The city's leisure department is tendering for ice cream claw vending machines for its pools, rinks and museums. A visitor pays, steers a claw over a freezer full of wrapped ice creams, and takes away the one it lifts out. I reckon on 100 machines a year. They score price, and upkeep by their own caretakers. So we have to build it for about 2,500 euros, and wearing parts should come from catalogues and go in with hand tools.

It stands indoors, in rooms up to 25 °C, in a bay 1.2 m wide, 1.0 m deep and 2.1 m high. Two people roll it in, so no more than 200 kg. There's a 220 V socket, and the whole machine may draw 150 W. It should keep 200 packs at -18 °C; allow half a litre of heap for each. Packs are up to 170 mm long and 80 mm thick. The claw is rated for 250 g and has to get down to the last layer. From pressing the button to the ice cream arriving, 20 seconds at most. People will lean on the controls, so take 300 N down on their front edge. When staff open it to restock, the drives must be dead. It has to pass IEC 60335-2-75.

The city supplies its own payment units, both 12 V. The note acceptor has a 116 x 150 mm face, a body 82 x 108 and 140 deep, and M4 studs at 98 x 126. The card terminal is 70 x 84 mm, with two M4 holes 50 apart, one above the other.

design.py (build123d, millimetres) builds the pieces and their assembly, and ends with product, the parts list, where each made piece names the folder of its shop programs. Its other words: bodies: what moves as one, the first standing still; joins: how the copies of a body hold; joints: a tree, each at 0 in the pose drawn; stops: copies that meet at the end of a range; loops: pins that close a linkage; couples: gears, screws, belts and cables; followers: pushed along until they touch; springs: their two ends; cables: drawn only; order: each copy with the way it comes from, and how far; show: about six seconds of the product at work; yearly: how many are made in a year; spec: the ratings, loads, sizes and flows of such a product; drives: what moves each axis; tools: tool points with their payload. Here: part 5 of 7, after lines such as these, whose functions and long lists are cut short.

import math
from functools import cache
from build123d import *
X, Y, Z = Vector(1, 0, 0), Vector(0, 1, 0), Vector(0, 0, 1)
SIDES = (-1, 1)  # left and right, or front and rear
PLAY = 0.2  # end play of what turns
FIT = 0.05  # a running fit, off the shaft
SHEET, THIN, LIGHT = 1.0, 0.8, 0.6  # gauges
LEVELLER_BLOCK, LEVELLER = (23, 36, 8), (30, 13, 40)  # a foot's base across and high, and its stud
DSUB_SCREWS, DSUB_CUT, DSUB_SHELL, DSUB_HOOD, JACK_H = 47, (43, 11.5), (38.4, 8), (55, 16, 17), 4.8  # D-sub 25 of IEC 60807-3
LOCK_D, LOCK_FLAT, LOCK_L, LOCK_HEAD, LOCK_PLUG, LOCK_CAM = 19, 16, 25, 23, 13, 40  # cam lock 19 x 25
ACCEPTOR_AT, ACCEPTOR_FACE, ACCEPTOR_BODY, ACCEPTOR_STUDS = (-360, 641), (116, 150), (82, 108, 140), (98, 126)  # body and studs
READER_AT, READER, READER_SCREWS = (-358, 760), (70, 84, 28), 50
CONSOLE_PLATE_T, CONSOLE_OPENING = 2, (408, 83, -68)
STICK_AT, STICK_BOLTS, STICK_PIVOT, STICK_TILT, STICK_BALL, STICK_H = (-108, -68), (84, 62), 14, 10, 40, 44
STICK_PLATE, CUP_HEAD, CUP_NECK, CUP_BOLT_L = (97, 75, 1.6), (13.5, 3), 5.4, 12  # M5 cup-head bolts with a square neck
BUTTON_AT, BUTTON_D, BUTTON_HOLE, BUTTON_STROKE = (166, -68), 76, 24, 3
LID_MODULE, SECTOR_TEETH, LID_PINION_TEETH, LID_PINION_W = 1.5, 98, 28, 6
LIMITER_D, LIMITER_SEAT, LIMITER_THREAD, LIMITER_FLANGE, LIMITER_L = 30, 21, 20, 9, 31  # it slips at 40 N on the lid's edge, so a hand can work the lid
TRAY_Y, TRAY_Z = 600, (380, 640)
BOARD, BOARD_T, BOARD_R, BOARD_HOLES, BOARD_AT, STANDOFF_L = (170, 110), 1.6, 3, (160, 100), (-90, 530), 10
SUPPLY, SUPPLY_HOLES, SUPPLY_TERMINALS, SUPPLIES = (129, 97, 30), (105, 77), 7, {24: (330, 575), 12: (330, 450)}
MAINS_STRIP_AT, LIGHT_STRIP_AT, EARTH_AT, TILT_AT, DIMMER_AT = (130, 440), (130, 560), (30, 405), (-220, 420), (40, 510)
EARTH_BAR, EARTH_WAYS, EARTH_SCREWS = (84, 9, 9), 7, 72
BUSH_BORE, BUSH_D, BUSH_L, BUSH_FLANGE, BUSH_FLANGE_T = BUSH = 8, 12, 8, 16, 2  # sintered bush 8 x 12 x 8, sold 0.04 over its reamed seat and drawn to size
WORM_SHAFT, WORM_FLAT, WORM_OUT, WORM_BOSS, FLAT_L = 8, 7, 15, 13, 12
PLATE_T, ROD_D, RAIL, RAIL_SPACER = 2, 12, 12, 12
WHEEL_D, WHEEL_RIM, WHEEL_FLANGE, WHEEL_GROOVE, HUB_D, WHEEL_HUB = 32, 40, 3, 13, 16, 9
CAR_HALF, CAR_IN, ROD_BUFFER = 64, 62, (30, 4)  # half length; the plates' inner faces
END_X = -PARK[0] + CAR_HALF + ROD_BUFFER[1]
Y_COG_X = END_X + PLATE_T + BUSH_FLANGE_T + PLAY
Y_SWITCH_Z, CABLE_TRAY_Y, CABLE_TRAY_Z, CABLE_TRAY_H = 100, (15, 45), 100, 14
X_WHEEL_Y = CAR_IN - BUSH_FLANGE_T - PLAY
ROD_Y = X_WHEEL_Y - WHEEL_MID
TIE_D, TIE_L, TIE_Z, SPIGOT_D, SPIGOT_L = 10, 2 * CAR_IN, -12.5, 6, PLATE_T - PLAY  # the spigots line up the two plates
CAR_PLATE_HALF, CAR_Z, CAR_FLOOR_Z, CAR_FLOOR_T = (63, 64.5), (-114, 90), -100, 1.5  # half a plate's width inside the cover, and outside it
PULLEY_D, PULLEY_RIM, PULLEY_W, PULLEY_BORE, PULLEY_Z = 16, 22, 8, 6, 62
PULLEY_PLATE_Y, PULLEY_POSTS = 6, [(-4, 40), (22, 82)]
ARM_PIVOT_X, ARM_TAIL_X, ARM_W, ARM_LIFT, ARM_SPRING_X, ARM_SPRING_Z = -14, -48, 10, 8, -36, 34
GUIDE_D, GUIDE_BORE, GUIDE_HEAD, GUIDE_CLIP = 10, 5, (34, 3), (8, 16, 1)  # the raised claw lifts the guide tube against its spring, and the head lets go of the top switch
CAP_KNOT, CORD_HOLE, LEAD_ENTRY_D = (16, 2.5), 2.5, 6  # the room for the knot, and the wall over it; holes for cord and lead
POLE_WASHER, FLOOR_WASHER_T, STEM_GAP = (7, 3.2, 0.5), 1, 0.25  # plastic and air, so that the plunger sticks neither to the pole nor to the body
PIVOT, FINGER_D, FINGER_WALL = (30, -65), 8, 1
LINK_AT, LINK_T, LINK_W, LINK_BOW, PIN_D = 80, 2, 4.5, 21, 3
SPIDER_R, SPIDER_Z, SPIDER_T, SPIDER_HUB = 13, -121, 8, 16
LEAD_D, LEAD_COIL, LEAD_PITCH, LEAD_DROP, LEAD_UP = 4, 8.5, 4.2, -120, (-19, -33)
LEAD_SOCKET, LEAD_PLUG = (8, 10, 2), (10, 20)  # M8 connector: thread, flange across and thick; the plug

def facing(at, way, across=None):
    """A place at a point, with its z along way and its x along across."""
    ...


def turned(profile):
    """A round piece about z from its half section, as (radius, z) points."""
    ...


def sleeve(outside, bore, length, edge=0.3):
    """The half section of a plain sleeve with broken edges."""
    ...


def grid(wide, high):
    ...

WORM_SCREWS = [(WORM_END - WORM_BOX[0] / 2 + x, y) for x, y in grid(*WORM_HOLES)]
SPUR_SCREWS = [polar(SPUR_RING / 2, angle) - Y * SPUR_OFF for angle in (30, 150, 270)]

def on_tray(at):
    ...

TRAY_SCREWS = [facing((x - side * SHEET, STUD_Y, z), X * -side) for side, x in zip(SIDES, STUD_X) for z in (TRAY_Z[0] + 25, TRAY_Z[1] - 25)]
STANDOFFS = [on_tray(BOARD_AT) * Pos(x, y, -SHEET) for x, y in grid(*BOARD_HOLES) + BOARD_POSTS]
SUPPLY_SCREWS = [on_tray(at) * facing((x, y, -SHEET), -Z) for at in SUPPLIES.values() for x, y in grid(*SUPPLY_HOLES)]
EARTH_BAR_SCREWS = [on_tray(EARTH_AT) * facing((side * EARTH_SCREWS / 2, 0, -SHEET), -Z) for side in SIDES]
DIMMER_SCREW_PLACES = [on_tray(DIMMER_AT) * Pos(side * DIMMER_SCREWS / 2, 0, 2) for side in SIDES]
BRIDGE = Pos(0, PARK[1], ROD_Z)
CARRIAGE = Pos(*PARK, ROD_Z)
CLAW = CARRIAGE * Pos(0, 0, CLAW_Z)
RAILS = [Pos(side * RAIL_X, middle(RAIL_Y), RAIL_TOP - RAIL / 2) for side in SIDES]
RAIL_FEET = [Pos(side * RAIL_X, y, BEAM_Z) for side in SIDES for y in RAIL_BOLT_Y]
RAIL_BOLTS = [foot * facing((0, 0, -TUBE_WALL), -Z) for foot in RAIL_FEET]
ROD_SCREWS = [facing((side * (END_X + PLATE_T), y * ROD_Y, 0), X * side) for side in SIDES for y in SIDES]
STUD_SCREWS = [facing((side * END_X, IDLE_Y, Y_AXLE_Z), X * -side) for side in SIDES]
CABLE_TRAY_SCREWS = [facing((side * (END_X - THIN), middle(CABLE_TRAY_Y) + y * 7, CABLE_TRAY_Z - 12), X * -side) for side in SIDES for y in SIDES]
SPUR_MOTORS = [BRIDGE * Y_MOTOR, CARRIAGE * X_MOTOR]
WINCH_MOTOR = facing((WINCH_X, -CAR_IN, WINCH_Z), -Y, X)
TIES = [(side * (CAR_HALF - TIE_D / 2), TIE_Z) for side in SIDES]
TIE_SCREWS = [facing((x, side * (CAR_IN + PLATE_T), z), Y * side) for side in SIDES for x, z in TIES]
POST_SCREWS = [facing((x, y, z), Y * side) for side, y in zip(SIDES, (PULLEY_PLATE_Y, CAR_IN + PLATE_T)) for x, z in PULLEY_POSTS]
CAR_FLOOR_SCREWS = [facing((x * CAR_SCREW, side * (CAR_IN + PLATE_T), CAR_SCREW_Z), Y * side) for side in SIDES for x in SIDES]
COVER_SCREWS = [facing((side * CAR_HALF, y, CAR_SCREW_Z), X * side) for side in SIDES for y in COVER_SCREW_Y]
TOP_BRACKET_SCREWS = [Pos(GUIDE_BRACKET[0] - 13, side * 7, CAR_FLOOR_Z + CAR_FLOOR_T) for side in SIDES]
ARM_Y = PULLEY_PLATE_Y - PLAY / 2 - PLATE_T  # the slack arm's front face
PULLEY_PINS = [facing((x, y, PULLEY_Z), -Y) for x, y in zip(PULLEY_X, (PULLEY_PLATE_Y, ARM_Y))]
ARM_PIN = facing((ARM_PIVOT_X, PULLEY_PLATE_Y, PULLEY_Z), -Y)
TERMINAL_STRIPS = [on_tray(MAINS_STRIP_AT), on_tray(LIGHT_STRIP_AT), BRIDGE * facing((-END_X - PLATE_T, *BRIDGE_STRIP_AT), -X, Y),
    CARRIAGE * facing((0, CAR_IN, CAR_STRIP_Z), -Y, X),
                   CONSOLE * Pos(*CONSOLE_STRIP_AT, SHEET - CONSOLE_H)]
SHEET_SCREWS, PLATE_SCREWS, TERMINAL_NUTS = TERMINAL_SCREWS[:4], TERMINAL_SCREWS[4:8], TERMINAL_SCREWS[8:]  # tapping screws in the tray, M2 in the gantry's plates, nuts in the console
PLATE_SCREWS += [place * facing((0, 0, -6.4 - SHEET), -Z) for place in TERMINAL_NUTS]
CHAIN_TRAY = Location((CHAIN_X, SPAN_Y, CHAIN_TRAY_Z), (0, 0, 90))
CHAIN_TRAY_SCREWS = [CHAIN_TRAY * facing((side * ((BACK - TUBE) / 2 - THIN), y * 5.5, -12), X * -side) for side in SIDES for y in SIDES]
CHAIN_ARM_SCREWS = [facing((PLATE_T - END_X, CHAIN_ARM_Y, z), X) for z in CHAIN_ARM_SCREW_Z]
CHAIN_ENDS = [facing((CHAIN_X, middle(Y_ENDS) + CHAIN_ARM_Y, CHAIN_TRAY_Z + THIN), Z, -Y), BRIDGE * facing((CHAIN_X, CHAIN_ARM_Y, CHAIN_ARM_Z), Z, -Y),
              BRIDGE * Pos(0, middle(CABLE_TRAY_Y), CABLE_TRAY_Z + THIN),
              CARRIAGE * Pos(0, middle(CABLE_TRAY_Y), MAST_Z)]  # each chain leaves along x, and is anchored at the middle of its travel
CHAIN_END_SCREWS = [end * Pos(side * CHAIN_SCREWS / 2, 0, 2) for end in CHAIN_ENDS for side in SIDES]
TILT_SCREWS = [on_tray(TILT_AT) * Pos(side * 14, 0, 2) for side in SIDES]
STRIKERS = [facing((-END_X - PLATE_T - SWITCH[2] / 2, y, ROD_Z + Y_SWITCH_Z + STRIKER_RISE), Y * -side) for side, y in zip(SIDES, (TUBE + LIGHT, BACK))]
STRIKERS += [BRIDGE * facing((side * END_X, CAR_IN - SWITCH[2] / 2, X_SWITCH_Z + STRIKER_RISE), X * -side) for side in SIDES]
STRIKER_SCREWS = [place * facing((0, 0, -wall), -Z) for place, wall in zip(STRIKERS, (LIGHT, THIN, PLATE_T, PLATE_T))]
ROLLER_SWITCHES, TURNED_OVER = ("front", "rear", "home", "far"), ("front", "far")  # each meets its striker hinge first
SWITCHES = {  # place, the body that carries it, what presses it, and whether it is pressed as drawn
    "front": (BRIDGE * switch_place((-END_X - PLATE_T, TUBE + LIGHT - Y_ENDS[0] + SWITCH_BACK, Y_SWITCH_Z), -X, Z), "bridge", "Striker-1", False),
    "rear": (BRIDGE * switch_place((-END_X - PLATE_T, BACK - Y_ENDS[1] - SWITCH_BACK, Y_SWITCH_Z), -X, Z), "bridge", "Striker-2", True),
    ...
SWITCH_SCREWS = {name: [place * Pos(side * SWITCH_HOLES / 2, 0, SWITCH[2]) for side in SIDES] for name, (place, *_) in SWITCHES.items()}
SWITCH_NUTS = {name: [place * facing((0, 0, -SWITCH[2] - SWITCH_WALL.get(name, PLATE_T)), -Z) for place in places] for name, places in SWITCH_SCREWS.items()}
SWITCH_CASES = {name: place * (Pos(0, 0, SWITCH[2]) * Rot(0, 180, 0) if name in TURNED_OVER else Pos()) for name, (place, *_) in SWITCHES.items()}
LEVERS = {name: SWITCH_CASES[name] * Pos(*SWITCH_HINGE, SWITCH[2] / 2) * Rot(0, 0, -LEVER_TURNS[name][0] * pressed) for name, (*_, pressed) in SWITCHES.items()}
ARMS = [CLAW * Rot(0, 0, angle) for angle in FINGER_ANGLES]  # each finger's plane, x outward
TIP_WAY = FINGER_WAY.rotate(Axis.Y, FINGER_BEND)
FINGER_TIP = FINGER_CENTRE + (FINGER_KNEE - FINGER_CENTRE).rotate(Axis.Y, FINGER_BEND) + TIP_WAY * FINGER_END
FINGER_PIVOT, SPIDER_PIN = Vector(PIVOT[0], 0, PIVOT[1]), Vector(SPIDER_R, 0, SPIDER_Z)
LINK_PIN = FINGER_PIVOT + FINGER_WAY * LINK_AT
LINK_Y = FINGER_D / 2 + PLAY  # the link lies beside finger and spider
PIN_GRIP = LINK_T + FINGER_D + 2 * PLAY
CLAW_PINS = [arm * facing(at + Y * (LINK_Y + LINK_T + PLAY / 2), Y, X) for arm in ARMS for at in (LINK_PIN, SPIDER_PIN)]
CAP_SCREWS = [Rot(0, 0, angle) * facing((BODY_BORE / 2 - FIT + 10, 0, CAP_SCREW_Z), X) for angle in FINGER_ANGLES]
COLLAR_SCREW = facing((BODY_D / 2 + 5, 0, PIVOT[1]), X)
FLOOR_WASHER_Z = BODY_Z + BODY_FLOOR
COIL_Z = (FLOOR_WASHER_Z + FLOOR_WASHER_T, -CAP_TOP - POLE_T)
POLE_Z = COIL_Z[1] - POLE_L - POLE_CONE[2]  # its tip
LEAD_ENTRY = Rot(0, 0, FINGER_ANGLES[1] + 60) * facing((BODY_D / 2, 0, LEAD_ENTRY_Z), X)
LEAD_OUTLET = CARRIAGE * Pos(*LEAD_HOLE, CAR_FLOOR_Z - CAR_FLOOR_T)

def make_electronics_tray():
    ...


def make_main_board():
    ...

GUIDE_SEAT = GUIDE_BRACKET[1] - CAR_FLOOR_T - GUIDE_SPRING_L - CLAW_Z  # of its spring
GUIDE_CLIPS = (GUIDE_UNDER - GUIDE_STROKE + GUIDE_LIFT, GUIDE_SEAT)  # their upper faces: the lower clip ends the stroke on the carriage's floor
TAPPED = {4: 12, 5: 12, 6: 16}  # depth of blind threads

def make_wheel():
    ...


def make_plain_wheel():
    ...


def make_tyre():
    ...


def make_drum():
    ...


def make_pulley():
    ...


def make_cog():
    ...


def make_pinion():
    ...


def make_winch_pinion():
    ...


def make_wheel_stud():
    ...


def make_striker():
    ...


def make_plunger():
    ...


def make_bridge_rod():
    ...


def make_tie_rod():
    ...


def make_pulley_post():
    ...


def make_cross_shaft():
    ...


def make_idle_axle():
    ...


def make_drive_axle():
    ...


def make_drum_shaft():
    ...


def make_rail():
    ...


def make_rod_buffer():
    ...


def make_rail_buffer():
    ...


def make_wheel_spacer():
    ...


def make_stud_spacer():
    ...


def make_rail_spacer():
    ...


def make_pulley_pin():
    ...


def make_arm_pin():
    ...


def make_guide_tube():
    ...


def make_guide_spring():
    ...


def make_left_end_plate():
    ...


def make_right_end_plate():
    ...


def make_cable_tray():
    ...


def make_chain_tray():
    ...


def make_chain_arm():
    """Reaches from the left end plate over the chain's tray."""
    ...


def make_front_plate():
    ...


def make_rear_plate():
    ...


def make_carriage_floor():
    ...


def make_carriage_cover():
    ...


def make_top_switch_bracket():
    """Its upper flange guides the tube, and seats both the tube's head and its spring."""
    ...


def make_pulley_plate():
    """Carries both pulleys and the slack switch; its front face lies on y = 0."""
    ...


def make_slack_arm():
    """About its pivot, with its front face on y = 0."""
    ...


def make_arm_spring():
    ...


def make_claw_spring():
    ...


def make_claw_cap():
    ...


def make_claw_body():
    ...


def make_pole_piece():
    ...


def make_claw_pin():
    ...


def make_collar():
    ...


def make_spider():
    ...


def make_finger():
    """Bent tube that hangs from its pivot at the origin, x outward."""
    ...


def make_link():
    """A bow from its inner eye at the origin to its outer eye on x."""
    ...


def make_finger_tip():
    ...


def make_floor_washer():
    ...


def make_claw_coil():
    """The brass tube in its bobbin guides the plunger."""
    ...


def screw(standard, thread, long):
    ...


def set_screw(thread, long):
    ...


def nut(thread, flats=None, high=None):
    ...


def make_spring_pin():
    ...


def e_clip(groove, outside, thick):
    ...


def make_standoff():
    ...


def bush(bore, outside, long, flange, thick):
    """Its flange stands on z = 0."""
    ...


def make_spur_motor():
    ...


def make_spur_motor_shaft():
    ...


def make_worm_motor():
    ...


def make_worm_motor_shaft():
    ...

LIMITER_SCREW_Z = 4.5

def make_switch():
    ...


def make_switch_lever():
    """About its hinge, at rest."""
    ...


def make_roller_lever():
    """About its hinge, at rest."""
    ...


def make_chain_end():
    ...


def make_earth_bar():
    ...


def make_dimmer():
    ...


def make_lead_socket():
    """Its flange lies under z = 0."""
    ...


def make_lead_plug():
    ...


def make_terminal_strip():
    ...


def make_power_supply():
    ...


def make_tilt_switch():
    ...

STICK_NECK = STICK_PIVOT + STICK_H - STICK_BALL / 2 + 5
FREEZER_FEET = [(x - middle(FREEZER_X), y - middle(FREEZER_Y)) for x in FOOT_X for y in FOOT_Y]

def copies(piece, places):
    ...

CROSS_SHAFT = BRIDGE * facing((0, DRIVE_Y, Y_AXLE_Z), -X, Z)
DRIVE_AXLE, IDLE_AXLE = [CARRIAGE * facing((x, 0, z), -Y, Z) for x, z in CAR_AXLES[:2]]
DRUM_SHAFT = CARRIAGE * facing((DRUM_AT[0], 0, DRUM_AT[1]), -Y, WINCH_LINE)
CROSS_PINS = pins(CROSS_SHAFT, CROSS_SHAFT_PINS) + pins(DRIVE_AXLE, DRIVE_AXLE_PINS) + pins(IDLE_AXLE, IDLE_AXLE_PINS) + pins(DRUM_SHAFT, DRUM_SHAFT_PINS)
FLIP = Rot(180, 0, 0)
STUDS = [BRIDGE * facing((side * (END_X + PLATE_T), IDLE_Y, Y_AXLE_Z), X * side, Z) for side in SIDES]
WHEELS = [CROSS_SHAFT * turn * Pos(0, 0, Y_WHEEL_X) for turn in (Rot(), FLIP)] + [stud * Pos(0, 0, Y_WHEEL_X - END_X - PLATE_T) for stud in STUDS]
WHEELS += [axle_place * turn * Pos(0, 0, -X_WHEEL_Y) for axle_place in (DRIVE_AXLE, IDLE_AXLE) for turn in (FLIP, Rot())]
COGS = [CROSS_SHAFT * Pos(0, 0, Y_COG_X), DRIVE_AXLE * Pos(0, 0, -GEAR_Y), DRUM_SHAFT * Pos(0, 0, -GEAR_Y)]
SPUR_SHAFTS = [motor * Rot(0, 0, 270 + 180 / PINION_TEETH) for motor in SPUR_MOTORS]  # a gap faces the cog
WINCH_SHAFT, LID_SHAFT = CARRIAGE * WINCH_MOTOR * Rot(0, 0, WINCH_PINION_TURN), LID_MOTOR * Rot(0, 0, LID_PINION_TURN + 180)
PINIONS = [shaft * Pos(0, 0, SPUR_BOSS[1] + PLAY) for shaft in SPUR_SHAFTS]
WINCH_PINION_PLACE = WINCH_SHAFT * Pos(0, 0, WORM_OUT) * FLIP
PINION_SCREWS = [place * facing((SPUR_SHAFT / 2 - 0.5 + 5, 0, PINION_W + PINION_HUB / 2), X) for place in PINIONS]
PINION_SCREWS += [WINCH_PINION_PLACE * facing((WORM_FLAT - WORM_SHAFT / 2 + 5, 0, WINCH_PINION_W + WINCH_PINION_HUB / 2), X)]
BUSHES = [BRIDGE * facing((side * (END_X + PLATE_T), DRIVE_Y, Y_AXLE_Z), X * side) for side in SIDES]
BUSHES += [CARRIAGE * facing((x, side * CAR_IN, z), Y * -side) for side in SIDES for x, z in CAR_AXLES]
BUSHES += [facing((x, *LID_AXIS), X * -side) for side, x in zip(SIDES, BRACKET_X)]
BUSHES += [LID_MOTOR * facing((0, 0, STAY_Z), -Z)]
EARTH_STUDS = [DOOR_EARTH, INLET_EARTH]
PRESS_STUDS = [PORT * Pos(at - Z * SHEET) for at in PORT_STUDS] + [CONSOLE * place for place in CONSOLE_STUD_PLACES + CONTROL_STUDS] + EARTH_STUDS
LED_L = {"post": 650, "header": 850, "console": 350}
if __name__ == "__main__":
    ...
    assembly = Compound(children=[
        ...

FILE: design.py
        # electronics
        Pos(0, TRAY_Y, 0) * make_electronics_tray(),  # Electronics tray-1
        *copies(screw("TAPPING", 4.2, 9.5), TRAY_SCREWS),  # Tray screw
        *copies(make_standoff(), STANDOFFS),  # Standoff
        on_tray(BOARD_AT) * Pos(0, 0, STANDOFF_L - SHEET) * make_main_board(),  # Main board-1
        *copies(screw("ISO7380", 3, 6), [place * Pos(0, 0, STANDOFF_L + BOARD_T) for place in STANDOFFS]),  # Board screw
        on_tray(SUPPLIES[24]) * make_power_supply(),  # Drive supply-1
        on_tray(SUPPLIES[12]) * make_power_supply(),  # Light supply-1
        *copies(screw("ISO7380", 3, 3), SUPPLY_SCREWS),  # Supply screw
        on_tray(EARTH_AT) * make_earth_bar(),  # Earth bar-1
        *copies(screw("ISO7380", 4, 8), EARTH_BAR_SCREWS),  # Earth bar screw
        on_tray(DIMMER_AT) * make_dimmer(),  # Dimmer-1
        *copies(screw("TAPPING", 2.2, 6.5), DIMMER_SCREW_PLACES),  # Dimmer screw
        *copies(make_terminal_strip(), TERMINAL_STRIPS),  # Terminal strip
        *copies(screw("TAPPING", 2.2, 9.5), SHEET_SCREWS),  # Sheet screw
        *copies(screw("ISO7045", 2, 10), PLATE_SCREWS),  # Terminal screw
        *copies(nut(2), TERMINAL_NUTS),  # Terminal nut
        on_tray(TILT_AT) * make_tilt_switch(),  # Tilt switch-1
        *copies(screw("TAPPING", 2.2, 6.5), TILT_SCREWS),  # Tilt screw
        *copies(make_switch(), [SWITCH_CASES[name] for name in ROLLER_SWITCHES]),  # Roller switch
        *copies(make_roller_lever(), [LEVERS[name] for name in ROLLER_SWITCHES]),  # Roller lever
        *copies(make_switch(), [SWITCH_CASES[name] for name in SWITCHES if name not in ROLLER_SWITCHES]),  # Switch
        *copies(make_switch_lever(), [LEVERS[name] for name in SWITCHES if name not in ROLLER_SWITCHES]),  # Switch lever
        *copies(screw("ISO7045", 2, 12), [place for places in SWITCH_SCREWS.values() for place in places]),  # Switch screw
        *copies(nut(2), [place for places in SWITCH_NUTS.values() for place in places]),  # Switch nut
        *copies(make_striker(), STRIKERS),  # Striker
        *copies(screw("ISO7380", 4, 10), STRIKER_SCREWS),  # Striker screw
        # rails and bridge
        *copies(make_rail(), RAILS),  # Rail
        *copies(make_rail_spacer(), RAIL_FEET),  # Rail spacer
        *copies(make_rail_buffer(), RAIL_FEET),  # Rail buffer
        *copies(screw("ISO7380", 5, 20), RAIL_BOLTS),  # Rail screw
        BRIDGE * Pos(-END_X, 0, 0) * make_left_end_plate(),  # Left end plate-1
        BRIDGE * Pos(END_X, 0, 0) * make_right_end_plate(),  # Right end plate-1
        *copies(make_bridge_rod(), [BRIDGE * facing((-END_X, side * ROD_Y, 0), X) for side in SIDES]),  # Bridge rod
        *copies(screw("ISO7380", 6, 12), [BRIDGE * place for place in ROD_SCREWS]),  # Rod screw
        *copies(make_rod_buffer(), [BRIDGE * place * Pos(0, 0, -PLATE_T) * FLIP for place in ROD_SCREWS]),  # Rod buffer
        BRIDGE * Pos(0, 0, CABLE_TRAY_Z) * make_cable_tray(),  # Cable tray-1
        *copies(screw("TAPPING", 2.9, 6.5), [BRIDGE * place for place in CABLE_TRAY_SCREWS]),  # Cable tray screw
        CHAIN_TRAY * make_chain_tray(),  # Chain tray-1
        BRIDGE * make_chain_arm(),  # Chain arm-1
        *copies(make_chain_end(), CHAIN_ENDS),  # Chain end
        *copies(screw("TAPPING", 2.9, 6.5), CHAIN_END_SCREWS + CHAIN_TRAY_SCREWS + [BRIDGE * place for place in CHAIN_ARM_SCREWS]),  # Chain screw
        CROSS_SHAFT * make_cross_shaft(),  # Cross shaft-1
        CROSS_SHAFT * FLIP * Pos(0, 0, Y_COG_X) * make_wheel_spacer(),  # Wheel spacer-1
        *copies(make_wheel_stud(), STUDS),  # Wheel stud
        *copies(make_stud_spacer(), STUDS),  # Stud spacer
        *copies(screw("ISO7380", 5, 10), [BRIDGE * place for place in STUD_SCREWS]),  # Stud screw
        *copies(make_wheel(), WHEELS[0:4:2] + WHEELS[4:]),  # Wheel
        *copies(make_plain_wheel(), WHEELS[1:4:2]),  # Plain wheel
        *copies(make_tyre(), [place * Pos(0, 0, WHEEL_HUB + WHEEL_FLANGE + PLAY) for place in WHEELS]),  # Tyre
        *copies(make_cog(), COGS),  # Cog
        *copies(bush(*BUSH), BUSHES),  # Bush
        *copies(make_spring_pin(), CROSS_PINS),  # Cross pin
        *copies(make_spur_motor(), SPUR_MOTORS),  # Travel motor
        *copies(make_spur_motor_shaft(), SPUR_SHAFTS),  # Travel motor shaft
        *copies(screw("ISO7380", 3, 5), [motor * Pos(at + Z * PLATE_T) for motor in SPUR_MOTORS for at in SPUR_SCREWS]),  # Travel motor screw
        *copies(make_pinion(), PINIONS),  # Pinion
        *copies(set_screw(3, 5), PINION_SCREWS),  # Pinion screw
        # carriage
        CARRIAGE * Pos(0, -CAR_IN, 0) * make_front_plate(),  # Front plate-1
        CARRIAGE * Pos(0, CAR_IN, 0) * make_rear_plate(),  # Rear plate-1

        CARRIAGE * Pos(0, 0, CAR_FLOOR_Z) * make_carriage_floor(),  # Carriage floor-1
        *copies(screw("TAPPING", 2.9, 6.5), [CARRIAGE * place for place in CAR_FLOOR_SCREWS]),  # Carriage screw
        CARRIAGE * make_carriage_cover(),  # Carriage cover-1
        *copies(screw("TAPPING", 2.9, 6.5), [CARRIAGE * place for place in COVER_SCREWS]),  # Cover screw
        *copies(make_tie_rod(), [CARRIAGE * facing((x, -CAR_IN - SPIGOT_L, z), Y) for x, z in TIES]),  # Tie rod
        *copies(make_pulley_post(), [CARRIAGE * facing((x, CAR_IN, z), -Y) for x, z in PULLEY_POSTS]),  # Pulley post
        *copies(screw("ISO7380", 4, 10), [CARRIAGE * place for place in TIE_SCREWS + POST_SCREWS]),  # Tie screw
        DRIVE_AXLE * make_drive_axle(),  # Drive axle-1
        IDLE_AXLE * make_idle_axle(),  # Idle axle-1
        DRUM_SHAFT * make_drum_shaft(),  # Drum shaft-1
        DRUM_SHAFT * FLIP * Pos(0, 0, -X_WHEEL_Y) * make_drum(),  # Drum-1
        CARRIAGE * WINCH_MOTOR * make_worm_motor(),  # Winch motor-1
        WINCH_SHAFT * make_worm_motor_shaft(),  # Winch motor shaft-1
        *copies(screw("ISO7380", 4, 6), [CARRIAGE * WINCH_MOTOR * Pos(x, y, PLATE_T) for x, y in WORM_SCREWS]),  # Winch motor screw
        WINCH_PINION_PLACE * make_winch_pinion(),  # Winch pinion-1
        CARRIAGE * Pos(0, PULLEY_PLATE_Y, 0) * make_pulley_plate(),  # Pulley plate-1
        CARRIAGE * Pos(ARM_PIVOT_X, ARM_Y, PULLEY_Z) * make_slack_arm(),  # Slack arm-1
        CARRIAGE * ARM_PIN * make_arm_pin(),  # Arm pin-1
        *copies(make_pulley_pin(), [CARRIAGE * place for place in PULLEY_PINS]),  # Pulley pin
        *copies(make_pulley(), [CARRIAGE * place * Pos(0, 0, PLAY / 2) for place in PULLEY_PINS]),  # Pulley
        *copies(screw("ISO4762", 3, 6), [CARRIAGE * place * Pos(0, 0, -PLATE_T) * FLIP for place in (*PULLEY_PINS, ARM_PIN)]),  # Pin screw
        CARRIAGE * Pos(ARM_SPRING_X, 0, ARM_SPRING_Z) * make_arm_spring(),  # Arm spring-1
        CARRIAGE * make_top_switch_bracket(),  # Top switch bracket-1
        *copies(screw("TAPPING", 2.9, 6.5), [CARRIAGE * place for place in TOP_BRACKET_SCREWS]),  # Top bracket screw
        CLAW * make_guide_tube(),  # Guide tube-1
        *copies(e_clip(*GUIDE_CLIP), [CLAW * Pos(0, 0, z - GUIDE_CLIP[2]) for z in GUIDE_CLIPS]),  # Guide clip
        CLAW * Pos(0, 0, GUIDE_SEAT) * make_guide_spring(),  # Guide spring-1
        LEAD_OUTLET * make_lead_socket(),  # Lead socket-1
        LEAD_OUTLET * Pos(0, 0, CAR_FLOOR_T) * nut(LEAD_SOCKET[0], LEAD_SOCKET[1], 2.5),  # Socket nut-1
        LEAD_OUTLET * make_lead_plug(),  # Lead plug-1
        # claw
        CLAW * make_claw_cap(),  # Claw cap-1
        CLAW * make_claw_body(),  # Claw body-1
        CLAW * Pos(0, 0, POLE_Z) * make_pole_piece(),  # Pole piece-1
        CLAW * Pos(0, 0, POLE_Z) * FLIP * turned(sleeve(*POLE_WASHER, 0.05)),  # Pole washer-1
        CLAW * Pos(0, 0, FLOOR_WASHER_Z) * make_floor_washer(),  # Floor washer-1
        CLAW * LEAD_ENTRY * bush(LEAD_D, LEAD_ENTRY_D - 2 * FIT, 3.5, 8, 1.5),  # Lead bush-1
        CLAW * Pos(0, 0, COIL_Z[0]) * make_claw_coil(),  # Claw coil-1
        *copies(set_screw(4, 10), [CLAW * place for place in CAP_SCREWS]),  # Cap screw
        CLAW * Pos(0, 0, PIVOT[1]) * make_collar(),  # Collar-1
        CLAW * COLLAR_SCREW * set_screw(4, 5),  # Collar screw-1
        CLAW * Pos(0, 0, SPIDER_Z + SPIDER_T / 2) * make_plunger(),  # Plunger-1
        CLAW * Pos(0, 0, SPIDER_Z) * make_spider(),  # Spider-1
        CLAW * facing((0, 0, SPIDER_Z - SPIDER_T / 2), -Z) * screw("ISO7380", 4, 16),  # Spider screw-1
        CLAW * Pos(0, 0, SPIDER_Z + SPIDER_T / 2) * make_claw_spring(),  # Claw spring-1
        *copies(make_finger(), [arm * Pos(FINGER_PIVOT) for arm in ARMS]),  # Finger
        *copies(make_finger_tip(), [arm * facing(FINGER_PIVOT + FINGER_TIP, TIP_WAY) for arm in ARMS]),  # Finger tip
        *copies(make_spring_pin(), [arm * facing(FINGER_PIVOT, Y) for arm in ARMS]),  # Finger pin
        *copies(make_link(), [arm * facing(SPIDER_PIN + Y * (LINK_Y + LINK_T), -Y, LINK_PIN - SPIDER_PIN) for arm in ARMS]),  # Link
        *copies(make_claw_pin(), CLAW_PINS),  # Claw pin
        *copies(e_clip(2.3, 6, 0.6), [place * Pos(0, 0, -PIN_GRIP - 0.62) for place in CLAW_PINS]),  # Claw clip
    ])


# ======================================================================================
# The product: what each piece is
PINK, WHITE, CREAM, GLOW = "#b8707c paint", "#eeeef4 paint", "#d2b6ac paint", "#ff9df5 plastic"
ZINC, CHROME, BLACK, RUBBER = "zinc steel", "chrome", "black plastic", "black rubber"
MILD, DC01, BRIGHT, INOX, POM = "mild steel S235", "steel DC01", "free-cutting steel 11SMnPb30", "stainless steel 304", "acetal (POM)"
ALUMINIUM, C45 = "aluminium 5052-H32", "steel C45"


def made(material, finish, *names, **words):
    return {name: {"folder": name.lower().replace(" ", "_"), "material": material, "finish": finish, **words} for name in names}


def standard(size, *names):
    return {name: {"bought": size} for name in names}


def unit(size, material, finish, grams, **words):
    return {"bought": size, "material": material, "finish": finish, "grams": grams, **words}


def thread(diameter, start, end, male=False, pitch=None):
    return {"male": male, "d": diameter, "pitch": pitch or {2: 0.4, 3: 0.5, 4: 0.7, 5: 0.8, 6: 1, 8: 1.25}[diameter], "from": start, "to": end}


def tapped(diameter, spots, start, end, male=False):
    """Threads along z at (x, y) spots."""
    return [thread(diameter, [*tuple(at)[:2], start], [*tuple(at)[:2], end], male) for at in spots]


CASTOR = "braked swivel castor, heavy pattern, nylon wheel 50, plate 60 x 60, 75 kg"
CAM_LOCK = "cam lock with barrel 19 x 25 and square drive, keyed alike"
MICROSWITCH = "lever microswitch 20 x 10, 250 V 5 A, solder tags"
ROLLER_SWITCH = "roller lever microswitch 20 x 10, 250 V 5 A, overtravel 1.2, solder tags"
SLIP_HUB = "friction torque limiter, outside 30, seat 21, bore 8 with a flat, set to 4.5 N m"
M8_CONNECTOR = "M8 connector, 3 poles, 4 A: panel socket, and plug moulded on a PUR spiral lead that stretches 5 times"
AXIAL_FAN = "axial fan 120 x 120 x 25, 12 V, 135 m3/h"
TRAVEL_MOTOR = "gear motor 37 mm, 24 V, 200 rpm, 0.18 N m"
WINCH_GEAR_MOTOR = "self-locking worm gear motor, case 58 x 40, 24 V, 200 rpm, 0.35 N m"
LID_GEAR_MOTOR = "self-locking worm gear motor, case 58 x 40, 24 V, 10 rpm, 3.5 N m"
CHEST = "chest freezer 150 l without lid, 220 V 55 W, with thermostat"
JOYSTICK = "arcade joystick, 8-way, 4 microswitches, plate 97 x 75, ball 40"
BIG_BUTTON = "lit arcade push button 76 mm, microswitch, LED 12 V"
NOTE_READER = "banknote acceptor with stacker, 12 V 6 W, pulse output"
CASHLESS = "cashless payment terminal with screen, 12 V 3 W, pulse output"
COUNTER = "LED display module, 4 digits, 12 V, serial"
NEON_FLEX = "LED neon flex, pink, 12 V 4.8 W/m, cut to length"
LED_TAPE = "LED tape 10 mm, 12 V 4.8 W/m, self-adhesive, {} long"
PANE = "toughened glass 4 mm, cut and drilled"
SOLENOID = "pull solenoid, coil 36 x 59 and coned plunger 18, 24 V 48 W at 25 % duty, stroke 20"
SPRING_PIN = "slotted spring pin ISO 8752 3 x 16, heavy duty, 6.32 kN"

PIECES = {
    **made(MILD, PINK, "Front post", "Rear post", "Front base rail", "Rear base rail", "Side base rail", "Floor beam", "Sill", "Side sill", "Lintel", "Top rail",
        "Rail beam", "Rear stud", "Header rail", "Castor plate", "Foot block", "Edge strip"),
    **made(MILD, PINK, "Upper lock stile", "Upper hinge stile", "Upper door rail", "Lower lock stile", "Lower hinge stile", "Lower door rail"),
    **made(DC01, PINK, "Floor", "Door switch lug", "Door stop", "Door brace", "Side liner", "Left upper skin", "Left lower skin", "Right upper skin", "Right lower skin",
        "Seam plate", "Roof", "Upper rear panel", "Service panel", "Inlet panel"),
    **made(DC01, PINK, "Side strip", "Top strip", "Door strip", "Door ledge", "Console band", "Left console end", "Right console end", "Console top", "Console back", "Console bottom"),
    **made(DC01, CREAM, "Side panel", "Door panel", "Console front"),
    **made(DC01, WHITE, "Reflector", "Rear liner", "Side deck", "Junction cover", "Control plate", "Carriage cover"),
    **made(DC01, PINK, "Lower mirror strip", folder="mirror_strip"),
    **made(DC01, WHITE, "Upper mirror strip", folder="mirror_strip"),
    **made(DC01, ZINC, "Electronics tray", "Motor bracket", "Switch bracket", "Pinion stay", "Left end plate", "Right end plate", "Cable tray", "Front plate",
        "Rear plate", "Carriage floor", "Pulley plate", "Slack arm", "Top switch bracket", "Chain tray", "Chain arm", "Bracket shim"),
    **made(ALUMINIUM, "aluminium", "Freezer runner", "False floor"),
    **made(MILD, ZINC, "Rail"),
    **made(MILD, WHITE, "Lid cross tube", "Lid side tube", "Lid sector", "Lid arm"),
    **made(MILD, CHROME, "Collar", "Spider"),
    **made(INOX, "stainless steel", "Chute side", "Flared chute side", "Chute slide", "Chute baffle", "Finger", "Link", "Bridge rod"),
    **made(BRIGHT, ZINC, "Rail spacer", "Wheel stud", "Stud spacer", "Wheel spacer", "Tie rod", "Pulley post", "Lid pin", "Pulley pin", "Arm pin", "Pole piece",
        "Lid spacer", "Striker"),
    **made(BRIGHT, "bare steel", "Limiter journal"),
    **made(BRIGHT, "nickel", "Claw cap", "Claw body", "Claw pin"),
    **made(C45, "bare steel", "Cross shaft", "Drive axle", "Idle axle", "Drum shaft"),
    **made("brass C360", "brass", "Pinion", "Winch pinion", "Lid pinion"),
    **made(POM, "white plastic", "Wheel", "Plain wheel", "Cog", "Drum", "Pulley", "Guide tube", "Floor washer"),
    **made("spring steel", "bare steel", "Arm spring", "Claw spring", "Guide spring"),
    **made("rubber", RUBBER, "Rod buffer", "Rail buffer"),
    **made("acrylic", "#fbeefa plastic", "Header sign"),
    **made("acrylic", "#d9c4bc plastic", "Side sign"),
    **made("acrylic", "white plastic", "Corner trim"),
    **made("acrylic", "#f58ce8 plastic", "End window", "Front window"),
    **made("PC", "clear", "Lid pane"),
    **made("PETG", "white plastic", "Port liner"),
    **made("PA12", BLACK, "Flap", "Console corner"),
    **made("FR4", "green", "Main board"),
    # Every machine screw and plain nut on the gantry, the claw, the lid and the locks goes in with medium thread-locker.
    **standard("TAPPING 2.2x6.5", "Tilt screw", "Dimmer screw"),
    **standard("TAPPING 2.2x9.5", "Sheet screw"),
    **standard("TAPPING 2.9x6.5", "Cable tray screw", "Carriage screw", "Cover screw", "Top bracket screw", "Chain screw"),
    **standard("TAPPING 3.5x9.5", "Seam screw", "Junction screw", "Console screw", "Chute screw"),
    **standard("TAPPING 3.5x13", "Side glass screw", "Mirror screw", "Door glass screw"),
    **standard("TAPPING 4.2x9.5", "Reflector screw", "Roof screw", "Liner screw", "Deck screw", "Rear screw", "Tray screw"),
    **standard("TAPPING 4.2x13", "Sign screw", "Runner screw"),
    **standard("TAPPING 4.2x16", "Bracket screw"),
    **standard("ISO7045 M2x10", "Terminal screw"),
    **standard("ISO7045 M2x12", "Switch screw"),
    **standard("ISO7380 M3x3", "Supply screw"),
    **standard("ISO7380 M3x5", "Travel motor screw"),
    **standard("ISO7380 M3x6", "Speaker screw", "Board screw"),
    **standard("ISO7380 M3x8", "Barrier screw"),
    **standard("ISO7380 M3x20", "Plug screw"),
    **standard("ISO4762 M3x6", "Pin screw"),
    **standard("ISO7380 M4x6", "Winch motor screw", "Cam screw"),
    **standard("ISO7380 M4x8", "Reader screw", "Lid motor screw", "Earth bar screw", "Earth screw"),
    **standard("ISO7380 M4x10", "Tie screw", "Fan screw", "Striker screw"),
    **standard("ISO7380 M4x16", "Spider screw"),
    **standard("ISO7380 M4x40", "Stay screw"),
    **standard("ISO7380 M5x10", "Stud screw"),
    **standard("ISO7380 M5x12", "Lid pin screw"),
    **standard("ISO7380 M5x20", "Rail screw"),
    **standard("ISO7380 M6x12", "Rod screw"),
    **standard("ISO10642 M6x16", "Freezer screw"),
    **standard("ISO7380 M6x16", "Castor screw"),
    **standard("ISO4026 M3x5", "Pinion screw"),
    **standard("ISO4026 M4x5", "Collar screw"),
    **standard("ISO4026 M4x10", "Cap screw", "Limiter screw"),
    **standard("ISO4032 M2", "Switch nut", "Terminal nut"),
    **standard("ISO4032 M3", "Speaker nut", "Barrier nut"),
    **standard("ISO4032 M4", "Fan nut", "Acceptor nut", "Stud nut"),
    **standard("ISO4032 M5", "Joystick nut"),
    **standard("ISO7040 M6", "Castor nut"),
    **standard("ISO4035 M8", "Foot nut"),
    **standard("NYLON M3", "Pole washer"),
    **standard("STUD M4x12", "Stud"),
    **standard("STANDOFF M3x10", "Standoff"),
    **standard("ISO2338 3x80", "Flap pin"),
    **standard("DIN6799 8", "Guide clip"),
    **standard("DIN6799 2.3", "Claw clip"),
    "Cross pin": unit(SPRING_PIN, "spring steel", "blackened steel", 0.55, flexible=True),
    "Finger pin": unit(SPRING_PIN, "spring steel", "blackened steel", 0.55, flexible=True),
    "Tyre": unit("flat rubber ring 27 x 32 x 12.6, NBR 70 Shore A", "rubber NBR", RUBBER, 3, flexible=True),
    "Bush": unit("flanged sintered bush 8 x 12 x 8, flange 16 x 2", "sintered bronze", "bronze", 4.6),
    "Stay spacer": unit("aluminium round spacer M4 x 35, plain, outside 8", "aluminium", "aluminium", 3.4),
    "Limiter hub": unit(f"{SLIP_HUB}: hub with its lining", "steel", "blackened steel", 80, threads=[
        thread(LIMITER_THREAD, [0, 0, LIMITER_FLANGE + LID_PINION_W], [0, 0, LIMITER_L], True, 1),
        thread(4, [WORM_SHAFT / 2, 0, LIMITER_SCREW_Z], [LIMITER_D / 2, 0, LIMITER_SCREW_Z])]),
    "Limiter nut": unit(f"{SLIP_HUB}: nut with disc springs and lining", "steel", "blackened steel", 32, threads=[thread(LIMITER_THREAD, [0, 0, 7], [0, 0, 13], pitch=1)]),
    "Lid pad": unit("self-adhesive rubber foot 18 x 9", "rubber", "white rubber", 2.4),
    "Edge trim": unit("clip-on edge trim 5 x 9 for sheet of 0.8, cut to length", "soft PVC", "grey rubber", 8),
    "Setting block": unit("glazing block 40 x 4 x 2, EPDM 80 Shore A, self-adhesive", "rubber", RUBBER, 0.4),
    "Glass sleeve": unit("nylon spacer 6 x 3.7, 6 long", "PA66", "white plastic", 0.12),
    "Mirror sleeve": unit("nylon spacer 6 x 3.7, 5 long", "PA66", "white plastic", 0.1),
    "Sign washer": unit("large washer ISO 7093 M5", "zinc steel", "blackened steel", 1.4),
    "Joystick bolt": unit("cup-head bolt M5 x 12 with a short square neck, chromed", "steel", CHROME, 3.8, threads=tapped(5, [(0, 0)], -CONSOLE_PLATE_T, -CUP_BOLT_L, True)),
    "Chain end": unit("end piece of a drag chain 17 x 15, bend 28, with a comb for cable ties", "PA66", BLACK, 3.6),
    "Earth bar": unit("earth terminal bar, brass, 7 ways of 6 mm2", "brass", "brass", 48, threads=tapped(4, grid(EARTH_SCREWS, 0)[::2], 0, EARTH_BAR[2])),
    "Dimmer": unit("PWM dimmer for LED tape, 12 V 8 A, with knob and off switch", "ABS", BLACK, 45),
    "Game switch": unit("rocker switch 21 x 15, 250 V 6 A, snap-in, 1 mm", "PA66", BLACK, 4),
    "Temperature probe": unit("digital temperature probe DS18B20, stainless sleeve 6 x 90, 5 V", "stainless steel 304", "stainless steel", 9),
    "Levelling foot": unit("adjustable machine foot, stud M8 x 40 moulded into a base of 30, 100 kg", "zinc steel", BLACK, 21,
        threads=tapped(8, [(0, 0)], LEVELLER[1], sum(LEVELLER[1:]), True)),
    "Door pad": unit("self-adhesive rubber foot 16 x 5, 4 kg", "rubber", RUBBER, 1),
    "Weld stud": unit("weld stud M4 x 12, ISO 13918 PT, steel 4.8, copper plated", MILD, "copper", 1.04, threads=tapped(4, [(0, 0)], 2, 12, True)),
    "Lid gasket": unit("hollow freezer lid gasket 12 x 8, welded to a frame, self-adhesive, 12 N/m when squeezed 2 mm", "TPE", "white rubber", 85),
    "Lead bush": unit("flanged rubber cable bush for a 6 mm hole, bore 4", "rubber", RUBBER, 0.1),
    "Castor fork": unit(CASTOR, "zinc steel", ZINC, 223),
    "Castor wheel": unit(CASTOR, "nylon", "grey plastic", 26),
    "Hinge pin": unit("weld-on bullet hinge 16 x 100, 90 kg a pair, pin half", MILD, PINK, 93),
    "Hinge socket": unit("weld-on bullet hinge 16 x 100, 90 kg a pair, socket half", MILD, PINK, 57),
    "Lock barrel": unit(CAM_LOCK, "zinc die-cast", CHROME, 25, threads=[thread(LOCK_D, [0, 0, 0], [0, 0, -LOCK_L], True, 1)]),
    "Lock plug": unit(CAM_LOCK, "zinc die-cast", CHROME, 20, threads=tapped(4, [(0, 0)], -LOCK_L - PLAY - 1.9, 7 - LOCK_L - PLAY)),
    "Lock cam": unit("cam 40 of a cam lock", "zinc steel", ZINC, 10),
    "Lock nut": unit("nut M19 x 1 of a cam lock", "zinc steel", ZINC, 3, threads=[thread(LOCK_D, [0, 0, 0], [0, 0, 3], pitch=1)]),
    "Key": unit("key of a cam lock", "brass", "nickel", 7),
    "Key ring": unit("split ring 20 x 1.4", "spring steel", "nickel", 0.75),
    "Side glass": unit(PANE, "glass", "clear", 4000),
    "Door glass": unit(PANE, "glass", "clear", 5750),
    "Mirror": unit("mirror 3 mm with safety backing, cut and drilled", "glass", "#d9d6ec paint", 4540),
    "Edge light": unit(NEON_FLEX, "TPU", GLOW, 170),
    "Window light": unit(NEON_FLEX, "TPU", GLOW, 330),
    "Sign light": unit(NEON_FLEX, "TPU", GLOW, 240),
    "Header light": unit(NEON_FLEX, "TPU", GLOW, 80),
    "Post LED strip": unit(LED_TAPE.format(LED_L["post"]), "polyimide", "white plastic", 14),
    "Header LED strip": unit(LED_TAPE.format(LED_L["header"]), "polyimide", "white plastic", 18),
    "Console LED strip": unit(LED_TAPE.format(LED_L["console"]), "polyimide", "white plastic", 8),
    "Gantry socket": unit("D-sub 25 socket with clinch nuts M3, 5 A a pin", "pbt", "grey plastic", 11, threads=tapped(3, grid(DSUB_SCREWS, 0)[::2], THIN, THIN + 3)),
    "Jack screw": unit("D-sub jack screw M3 x 5", "brass", "nickel", 0.8, threads=tapped(3, [(0, 0)], 0, -5, True) + tapped(3, [(0, 0)], JACK_H, JACK_H - 4)),
    "Gantry plug": unit("D-sub 25 plug in a hood with side outlet, 5 A a pin", "pbt", "grey plastic", 24),
    "Lead socket": unit(M8_CONNECTOR, "brass", "nickel", 5, threads=[thread(LEAD_SOCKET[0], [0, 0, 0], [0, 0, 7], True, 0.5)]),
    "Lead plug": unit(M8_CONNECTOR, "TPU", BLACK, 3),
    "Socket nut": unit("panel nut M8 x 0.5", "brass", "nickel", 0.8, threads=[thread(LEAD_SOCKET[0], [0, 0, 0], [0, 0, 2.5], pitch=0.5)]),
    "Liner grommet": unit("rubber grommet for a 32 mm hole, 32 x 25", "rubber", RUBBER, 3, flexible=True),
    "Door grommet": unit("rubber grommet for a 20 mm hole, 20 x 15", "rubber", RUBBER, 1.5, flexible=True),
    "Lamp grommet": unit("rubber grommet for a 7 mm hole, 7 x 4, 1 mm panel", "rubber", "white rubber", 0.3, flexible=True),
    **{f"{name} tape": unit("clear glazing tape 1 mm, self-adhesive, cut to length", "silicone", "clear", grams)
        for name, grams in (("Side", 22), ("Top", 16), ("Mirror", 36), ("Door", 21))},
    "Cable clip": unit("self-adhesive cable clamp 20 x 20", "PA66", "white plastic", 1.2),
    "Toothed washer": unit("toothed lock washer DIN 6798 A M4", "spring steel", ZINC, 0.1),
    "Fan guard": unit("wire finger guard for a 120 mm fan", "steel", CHROME, 35),
    "Mains inlet": unit("IEC appliance inlet with switch and fuse T3.15 A, C14, 10 A, snap-in, 1 mm", "PA66", BLACK, 28),
    "Fan frame": unit(AXIAL_FAN, "pbt", BLACK, 102),
    "Fan rotor": unit(AXIAL_FAN, "pbt", "dark grey plastic", 70),
    "Earth lug": unit("ring terminal M4, 1.5 mm2, bare", "copper", "tin", 0.3),
    "Note acceptor": unit(NOTE_READER, "PC-ABS", BLACK, 1000, threads=tapped(4, grid(*ACCEPTOR_STUDS), 0, -10, True)),
    "Note guide": unit(NOTE_READER, "PC", "#d8d4cc plastic", 30),
    "Card reader": unit(CASHLESS, "PC-ABS", BLACK, 160, threads=tapped(4, grid(0, READER_SCREWS)[:2], 0, 9)),
    "Reader screen": unit(CASHLESS, "glass", "#e6ebff plastic", 5),
    "Joystick base": unit(JOYSTICK, "zinc steel", BLACK, 150),
    "Joystick lever": unit(JOYSTICK, "steel", CHROME, 45, threads=[thread(6, [0, 0, STICK_NECK], [0, 0, STICK_NECK + 10], True)]),
    "Joystick ball": unit("joystick ball 40, clear, M6", "acrylic", "#f4eef2 plastic", 38,
        threads=[thread(6, [0, 0, 5 - STICK_BALL / 2], [0, 0, 18 - STICK_BALL / 2])]),
    "Dust washer": unit("joystick dust washer 46", "ABS", "#e8dcc8 plastic", 2),
    "Play button": unit(BIG_BUTTON, "PC", "white plastic", 55, threads=[thread(BUTTON_HOLE, [0, 0, 0], [0, 0, -30], True, 2)]),
    "Play button cap": unit(BIG_BUTTON, "PC", "#ffc94a plastic", 14),
    "Play button nut": unit("nut M24 x 2 of an arcade button", "PA6", BLACK, 3, threads=[thread(BUTTON_HOLE, [0, 0, 0], [0, 0, 7], pitch=2)]),
    "Display": unit(COUNTER, "FR4", "#2a1512 plastic", 40),
    "Display digit": unit(COUNTER, "epoxy", "#b0452a plastic", 0.3),
    "Loudspeaker": unit("loudspeaker 66 mm, 8 ohm 3 W", "zinc steel", BLACK, 110),
    "Freezer": unit(CHEST, "coated steel and polyurethane foam", "white paint", 17000, threads=tapped(6, FREEZER_FEET, 0, 13)),
    "Freezer rim": unit(CHEST, "PVC", "#e4e4f2 plastic", 1000),
    "Compressor": unit(CHEST, "steel", "black paint", 7000),
    "Travel motor": unit(TRAVEL_MOTOR, "steel", ZINC, 153, threads=tapped(3, SPUR_SCREWS, 0, -3)),
    "Travel motor shaft": unit(TRAVEL_MOTOR, "steel", "bare steel", 7),
    "Winch motor": unit(WINCH_GEAR_MOTOR, "zinc die-cast", ZINC, 390, threads=tapped(4, WORM_SCREWS, 0, -6)),
    "Winch motor shaft": unit(WINCH_GEAR_MOTOR, "steel", "bare steel", 19),
    "Lid motor": unit(LID_GEAR_MOTOR, "zinc die-cast", ZINC, 390, threads=tapped(4, WORM_SCREWS, 0, -6)),
    "Lid motor shaft": unit(LID_GEAR_MOTOR, "steel", "bare steel", 19),
    "Claw coil": unit(SOLENOID, "copper", "copper", 215),
    "Plunger": unit(SOLENOID, "steel", "nickel", 110, threads=tapped(4, [(0, 0)], 0, TAPPED[4])),
    "Finger tip": unit("vinyl end cap for 8 mm tube", "soft PVC", "dark grey rubber", 0.5, flexible=True),
    "Light barrier": unit("prize sensor bar 244 mm, infrared, 12 V, sender or receiver", "ABS", BLACK, 40),
    "Drive supply": unit("enclosed power supply 24 V 108 W, 4.5 A, 129 x 97 x 30", "aluminium", "aluminium", 340, threads=tapped(3, grid(*SUPPLY_HOLES), 0, 3)),
    "Light supply": unit("enclosed power supply 12 V 102 W, 8.5 A, 129 x 97 x 30", "aluminium", "aluminium", 340, threads=tapped(3, grid(*SUPPLY_HOLES), 0, 3)),
    "Terminal strip": unit("terminal strip, 12 poles, 2.5 mm2, 450 V, 24 A", "PA66", "white plastic", 27),
    "Tilt switch": unit("ball tilt switch in a case, 12 V 20 mA", "ABS", BLACK, 5),
    "Switch": unit(MICROSWITCH, "pbt", BLACK, 1.6),
    "Switch lever": unit(MICROSWITCH, "stainless steel 301", "stainless steel", 0.15),
    "Roller switch": unit(ROLLER_SWITCH, "pbt", BLACK, 1.6),
    "Roller lever": unit(ROLLER_SWITCH, "stainless steel 301", "stainless steel", 0.3),
}


# ======================================================================================
# What moves as one
def some(name, *numbers):
    return [f"{name}-{number}" for number in numbers]


def each(name, last, first=1):
    return some(name, *range(first, last + 1))


def one(*names):
    return [f"{name}-1" for name in names]


SWITCH_NUMBER = {name: k + 1 for k, name in enumerate(SWITCHES)}
SWITCH_PARTS = {name: (f"Roller switch-{k}", f"Roller lever-{k}") if name in ROLLER_SWITCHES else
    (f"Switch-{k - len(ROLLER_SWITCHES)}", f"Switch lever-{k - len(ROLLER_SWITCHES)}") for name, k in SWITCH_NUMBER.items()}
WHEEL_COPIES = ["Wheel-1", "Plain wheel-1", "Wheel-2", "Plain wheel-2", *each("Wheel", 6, 3)]  # in the order of their tyres


def switches(body):
    numbers = {name: SWITCH_NUMBER[name] for name, (_, carrier, *_) in SWITCHES.items() if carrier == body}
    return [copy for name, k in numbers.items() for copy in (SWITCH_PARTS[name][0], *each("Switch screw", 2 * k, 2 * k - 1), *each("Switch nut", 2 * k, 2 * k - 1))]


def earth(k):
    return [f"Earth lug-{k}", f"Toothed washer-{k}", f"Stud nut-{k + len(PRESS_STUDS) - len(EARTH_STUDS)}"]


def chain_end(k):
    return [f"Chain end-{k}", *each("Chain screw", 2 * k, 2 * k - 1)]


BODIES = {
    "cabinet": one("Front post"),
    "upper door": one("Upper lock stile", "Upper hinge stile", "Door glass", "Door strip", "Door ledge") + each("Upper door rail", 2) + each("Door tape", 4)
    + each("Door glass screw", 6) + each("Glass sleeve", 14, 9) + each("Setting block", 8, 7) + each("Hinge socket", 2) + each("Lock barrel", 2) + each("Lock nut", 2)
    + ["Weld stud-4"] + earth(6),
    "lower door": one("Lower lock stile", "Lower hinge stile", "Door panel", "Port liner", "Flap pin", "Note acceptor", "Note guide", "Card reader", "Reader screen",
        "Door grommet")
    + each("Lower door rail", 2) + each("Hinge socket", 4, 3) + each("Lock barrel", 4, 3) + each("Lock nut", 4, 3) + each("Acceptor nut", 4) + each("Reader screw", 2)
    + each("Stud", 11) + each("Stud nut", 10) + earth(1)
    + one("Console band", "Left console end", "Right console end", "Console top", "Console back", "Console front", "Control plate", "Console bottom", "Front window",
        "Console LED strip", "Joystick base", "Dust washer", "Play button", "Play button nut", "Display", "Loudspeaker")
    + each("Console screw", 4) + each("Console corner", 2) + each("End window", 2) + each("Joystick bolt", 4) + each("Joystick nut", 4) + each("Display digit", 4)
    + each("Speaker screw", 4) + each("Speaker nut", 4)
    + ["Terminal strip-5", "Cable clip-2"] + each("Terminal screw", 6, 5) + each("Terminal nut", 2) + each("Door brace", 2) + ["Weld stud-5"] + earth(7),
    **{f"lock {k}": [f"Lock plug-{k}", f"Lock cam-{k}", f"Cam screw-{k}"] for k in range(1, 5)},
    **{f"keys {k}": [*some("Key", k, k + 4), f"Key ring-{k}"] for k in range(1, 5)},
    "flap": one("Flap"),
    "joystick": one("Joystick lever", "Joystick ball"),
    "play button": one("Play button cap"),
    **{f"castor wheel {k}": [f"Castor wheel-{k}"] for k in range(1, 5)},
    "fan": one("Fan rotor"),
    "lid": one("Lid gasket", "Lid sector", "Lid arm", "Lid spacer") + each("Lid cross tube", 2) + each("Lid side tube", 2) + each("Lid pane", 2) + each("Lid pin", 2)
    + each("Lid pin screw", 2) + each("Lid pad", 2),
    "lid pinion": one("Lid motor shaft", "Lid pinion", "Limiter hub", "Limiter nut", "Limiter screw", "Limiter journal"),
    "bridge": one("Left end plate", "Right end plate", "Cable tray", "Travel motor", "Chain arm") + each("Bridge rod", 2) + each("Rod screw", 4) + each("Rod buffer", 4)
    + each("Cable tray screw", 4) + each("Wheel stud", 2)
    + each("Stud spacer", 2) + each("Stud screw", 2) + each("Bush", 2) + each("Travel motor screw", 3) + ["Terminal strip-3"] + each("Terminal screw", 2)
    + each("Striker", 4, 3) + each("Striker screw", 4, 3) + chain_end(2) + chain_end(3) + each("Chain screw", 14, 13) + switches("bridge"),
    "cross shaft": one("Cross shaft", "Wheel spacer", "Cog") + WHEEL_COPIES[:2] + each("Tyre", 2) + each("Cross pin", 3),
    "left wheel": [WHEEL_COPIES[2], "Tyre-3"],
    "right wheel": [WHEEL_COPIES[3], "Tyre-4"],
    "bridge pinion": one("Travel motor shaft", "Pinion", "Pinion screw"),
    "carriage": one("Front plate", "Rear plate", "Carriage floor", "Carriage cover", "Winch motor", "Pulley plate", "Arm pin", "Pulley pin", "Arm spring",
        "Top switch bracket", "Lead socket", "Socket nut", "Lead plug")
    + each("Carriage screw", 4) + each("Cover screw", 4) + each("Tie rod", 2) + each("Pulley post", 2) + each("Tie screw", 8) + each("Bush", 8, 3)
    + ["Travel motor-2", "Terminal strip-4", "Cable clip-4"] + each("Travel motor screw", 6, 4) + chain_end(4)
    + each("Winch motor screw", 4) + some("Pin screw", 1, 3) + each("Top bracket screw", 2) + each("Terminal screw", 4, 3) + switches("carriage"),
    "drive axle": ["Drive axle-1", "Cog-2"] + WHEEL_COPIES[4:6] + each("Tyre", 6, 5) + each("Cross pin", 6, 4),
    "idle axle": ["Idle axle-1"] + WHEEL_COPIES[6:] + each("Tyre", 8, 7) + each("Cross pin", 8, 7),
    "carriage pinion": ["Travel motor shaft-2", "Pinion-2", "Pinion screw-2"],
    "drum": ["Drum shaft-1", "Drum-1", "Cog-3"] + each("Cross pin", 10, 9),
    "winch pinion": one("Winch motor shaft", "Winch pinion") + ["Pinion screw-3"],
    "slack arm": ["Slack arm-1", "Pulley pin-2", "Pin screw-2"],
    "fixed pulley": ["Pulley-1"],
    "arm pulley": ["Pulley-2"],
    "guide tube": one("Guide tube", "Guide spring") + each("Guide clip", 2),
    "claw": one("Claw cap", "Claw body", "Pole piece", "Pole washer", "Floor washer", "Lead bush", "Claw coil", "Collar", "Collar screw") + each("Cap screw", 3) + each("Finger pin", 3),
    "plunger": one("Plunger", "Spider", "Spider screw", "Claw spring"),
    **{f"finger {k}": [f"Finger-{k}", f"Finger tip-{k}"] for k in range(1, 4)},
    **{f"link {k}": [f"Link-{k}", *some("Claw pin", 2 * k - 1, 2 * k), *some("Claw clip", 2 * k - 1, 2 * k)] for k in range(1, 4)},
    **{f"{name} switch": [lever] for name, (_, lever) in SWITCH_PARTS.items()},
}


def joined(how, first, others):
    return [[first, other, how] for other in others]


JOINS = []  # under the signs and the lid's panes, which grow with heat, the glue is foam tape
for k, hand in ((1, "Left"), (2, "Right")):
    side_rails = [f"{name}-{k}" for name in ("Side base rail", "Side sill", "Rail beam", "Side liner")]
    JOINS += joined("weld", f"Front post-{k}", side_rails + one("Front base rail", "Sill", "Lintel", "Top rail") + each("Header rail", 2))
    JOINS += joined("weld", f"Rear post-{k}", side_rails + ["Rear base rail-1", "Sill-2", "Top rail-2"])
    JOINS += joined("weld", f"Floor beam-{k}", one("Front base rail", "Rear base rail", "Floor")) + joined("weld", f"Rear stud-{k}", ["Floor-1", "Sill-2"])
    JOINS += joined("weld", f"Side base rail-{k}", ["Floor-1", f"Foot block-{k}", *some("Castor plate", k, 5 - k)]) + joined("weld", "Front base rail-1",
        [f"Castor plate-{k}"]) + joined("weld", "Rear base rail-1", [f"Castor plate-{k + 2}", f"Foot block-{k + 2}"])
    for skin_name in one(f"{hand} upper skin", f"{hand} lower skin"):
        JOINS += joined("weld", skin_name, [f"Side liner-{k}", f"Edge strip-{k}"])
    JOINS += joined("weld", f"{hand} lower skin-1", [f"Seam plate-{k}", f"Side panel-{k}"]) + joined("weld", f"Side liner-{k}", [f"Edge strip-{k}"])
    JOINS += joined("glue", f"Side liner-{k}", [f"{name}-{k}" for name in ("Side sign", "Window light", "Sign light", "Post LED strip")]) + joined("glue",
        f"Edge strip-{k}", [f"Edge light-{k}"])
    JOINS += joined("glue", f"Front post-{k}", one("Header sign")) + joined("glue", "Reflector-1", [f"Header LED strip-{k}"]) + joined("glue", f"Rear post-{k}",
        [f"Corner trim-{k}"])
    JOINS += joined("weld", f"Upper door rail-{k}", one("Upper lock stile", "Upper hinge stile")) + joined("weld", f"Lower door rail-{k}",
        one("Lower lock stile", "Lower hinge stile", "Door panel"))
    JOINS += joined("weld", f"Door brace-{k}", ["Door panel-1", *each("Lower door rail", 2)])
    JOINS += joined("weld", "Upper hinge stile-1", [f"Hinge socket-{k}"]) + joined("weld", "Lower hinge stile-1", [f"Hinge socket-{k + 2}"])
    JOINS += joined("weld", f"Lid cross tube-{k}", each("Lid side tube", 2)) + joined("glue", f"Lid pane-{k}", each("Lid cross tube", 2) + each("Lid side tube", 2))
    JOINS += joined("glue", f"Side liner-{k}", [f"Side tape-{k}", f"Top tape-{k}"]) + joined("glue", f"Side glass-{k}", [f"Side tape-{k + 2}", f"Top tape-{k + 2}"])
    JOINS += joined("glue", "Rear liner-1", [f"Mirror tape-{k}", f"Setting block-{k + 4}"]) + joined("glue", "Mirror-1", [f"Mirror tape-{k + 2}"])
    JOINS += [[f"Upper door rail-{k}", f"Door tape-{k}", "glue"], ["Door glass-1", f"Door tape-{k + 2}", "glue"], ["Door ledge-1", f"Setting block-{k + 6}", "glue"]]
    JOINS += joined("glue", f"Side sill-{k}", each("Setting block", 2 * k, 2 * k - 1)) + [["Lid cross tube-1", f"Lid pad-{k}", "glue"]]
    JOINS += joined("snap", f"Side liner-{k}", each("Lamp grommet", 3 * k, 3 * k - 2)) + joined("glue", f"{hand} end plate-1", each("Rod buffer", 2 * k, 2 * k - 1))
    chute_side = one("Chute side", "Flared chute side")[k - 1]
    JOINS += joined("weld", chute_side, one("Chute slide", "Chute baffle")) + [[chute_side, f"Edge trim-{k}", "glue"]]
    JOINS += joined("weld", f"{hand} console end-1", one("Console top", "Console back", "Console front")) + joined("glue", f"{hand} console end-1", [f"End window-{k}"])
    JOINS += joined("glue", "Console top-1", [f"Console corner-{k}"])
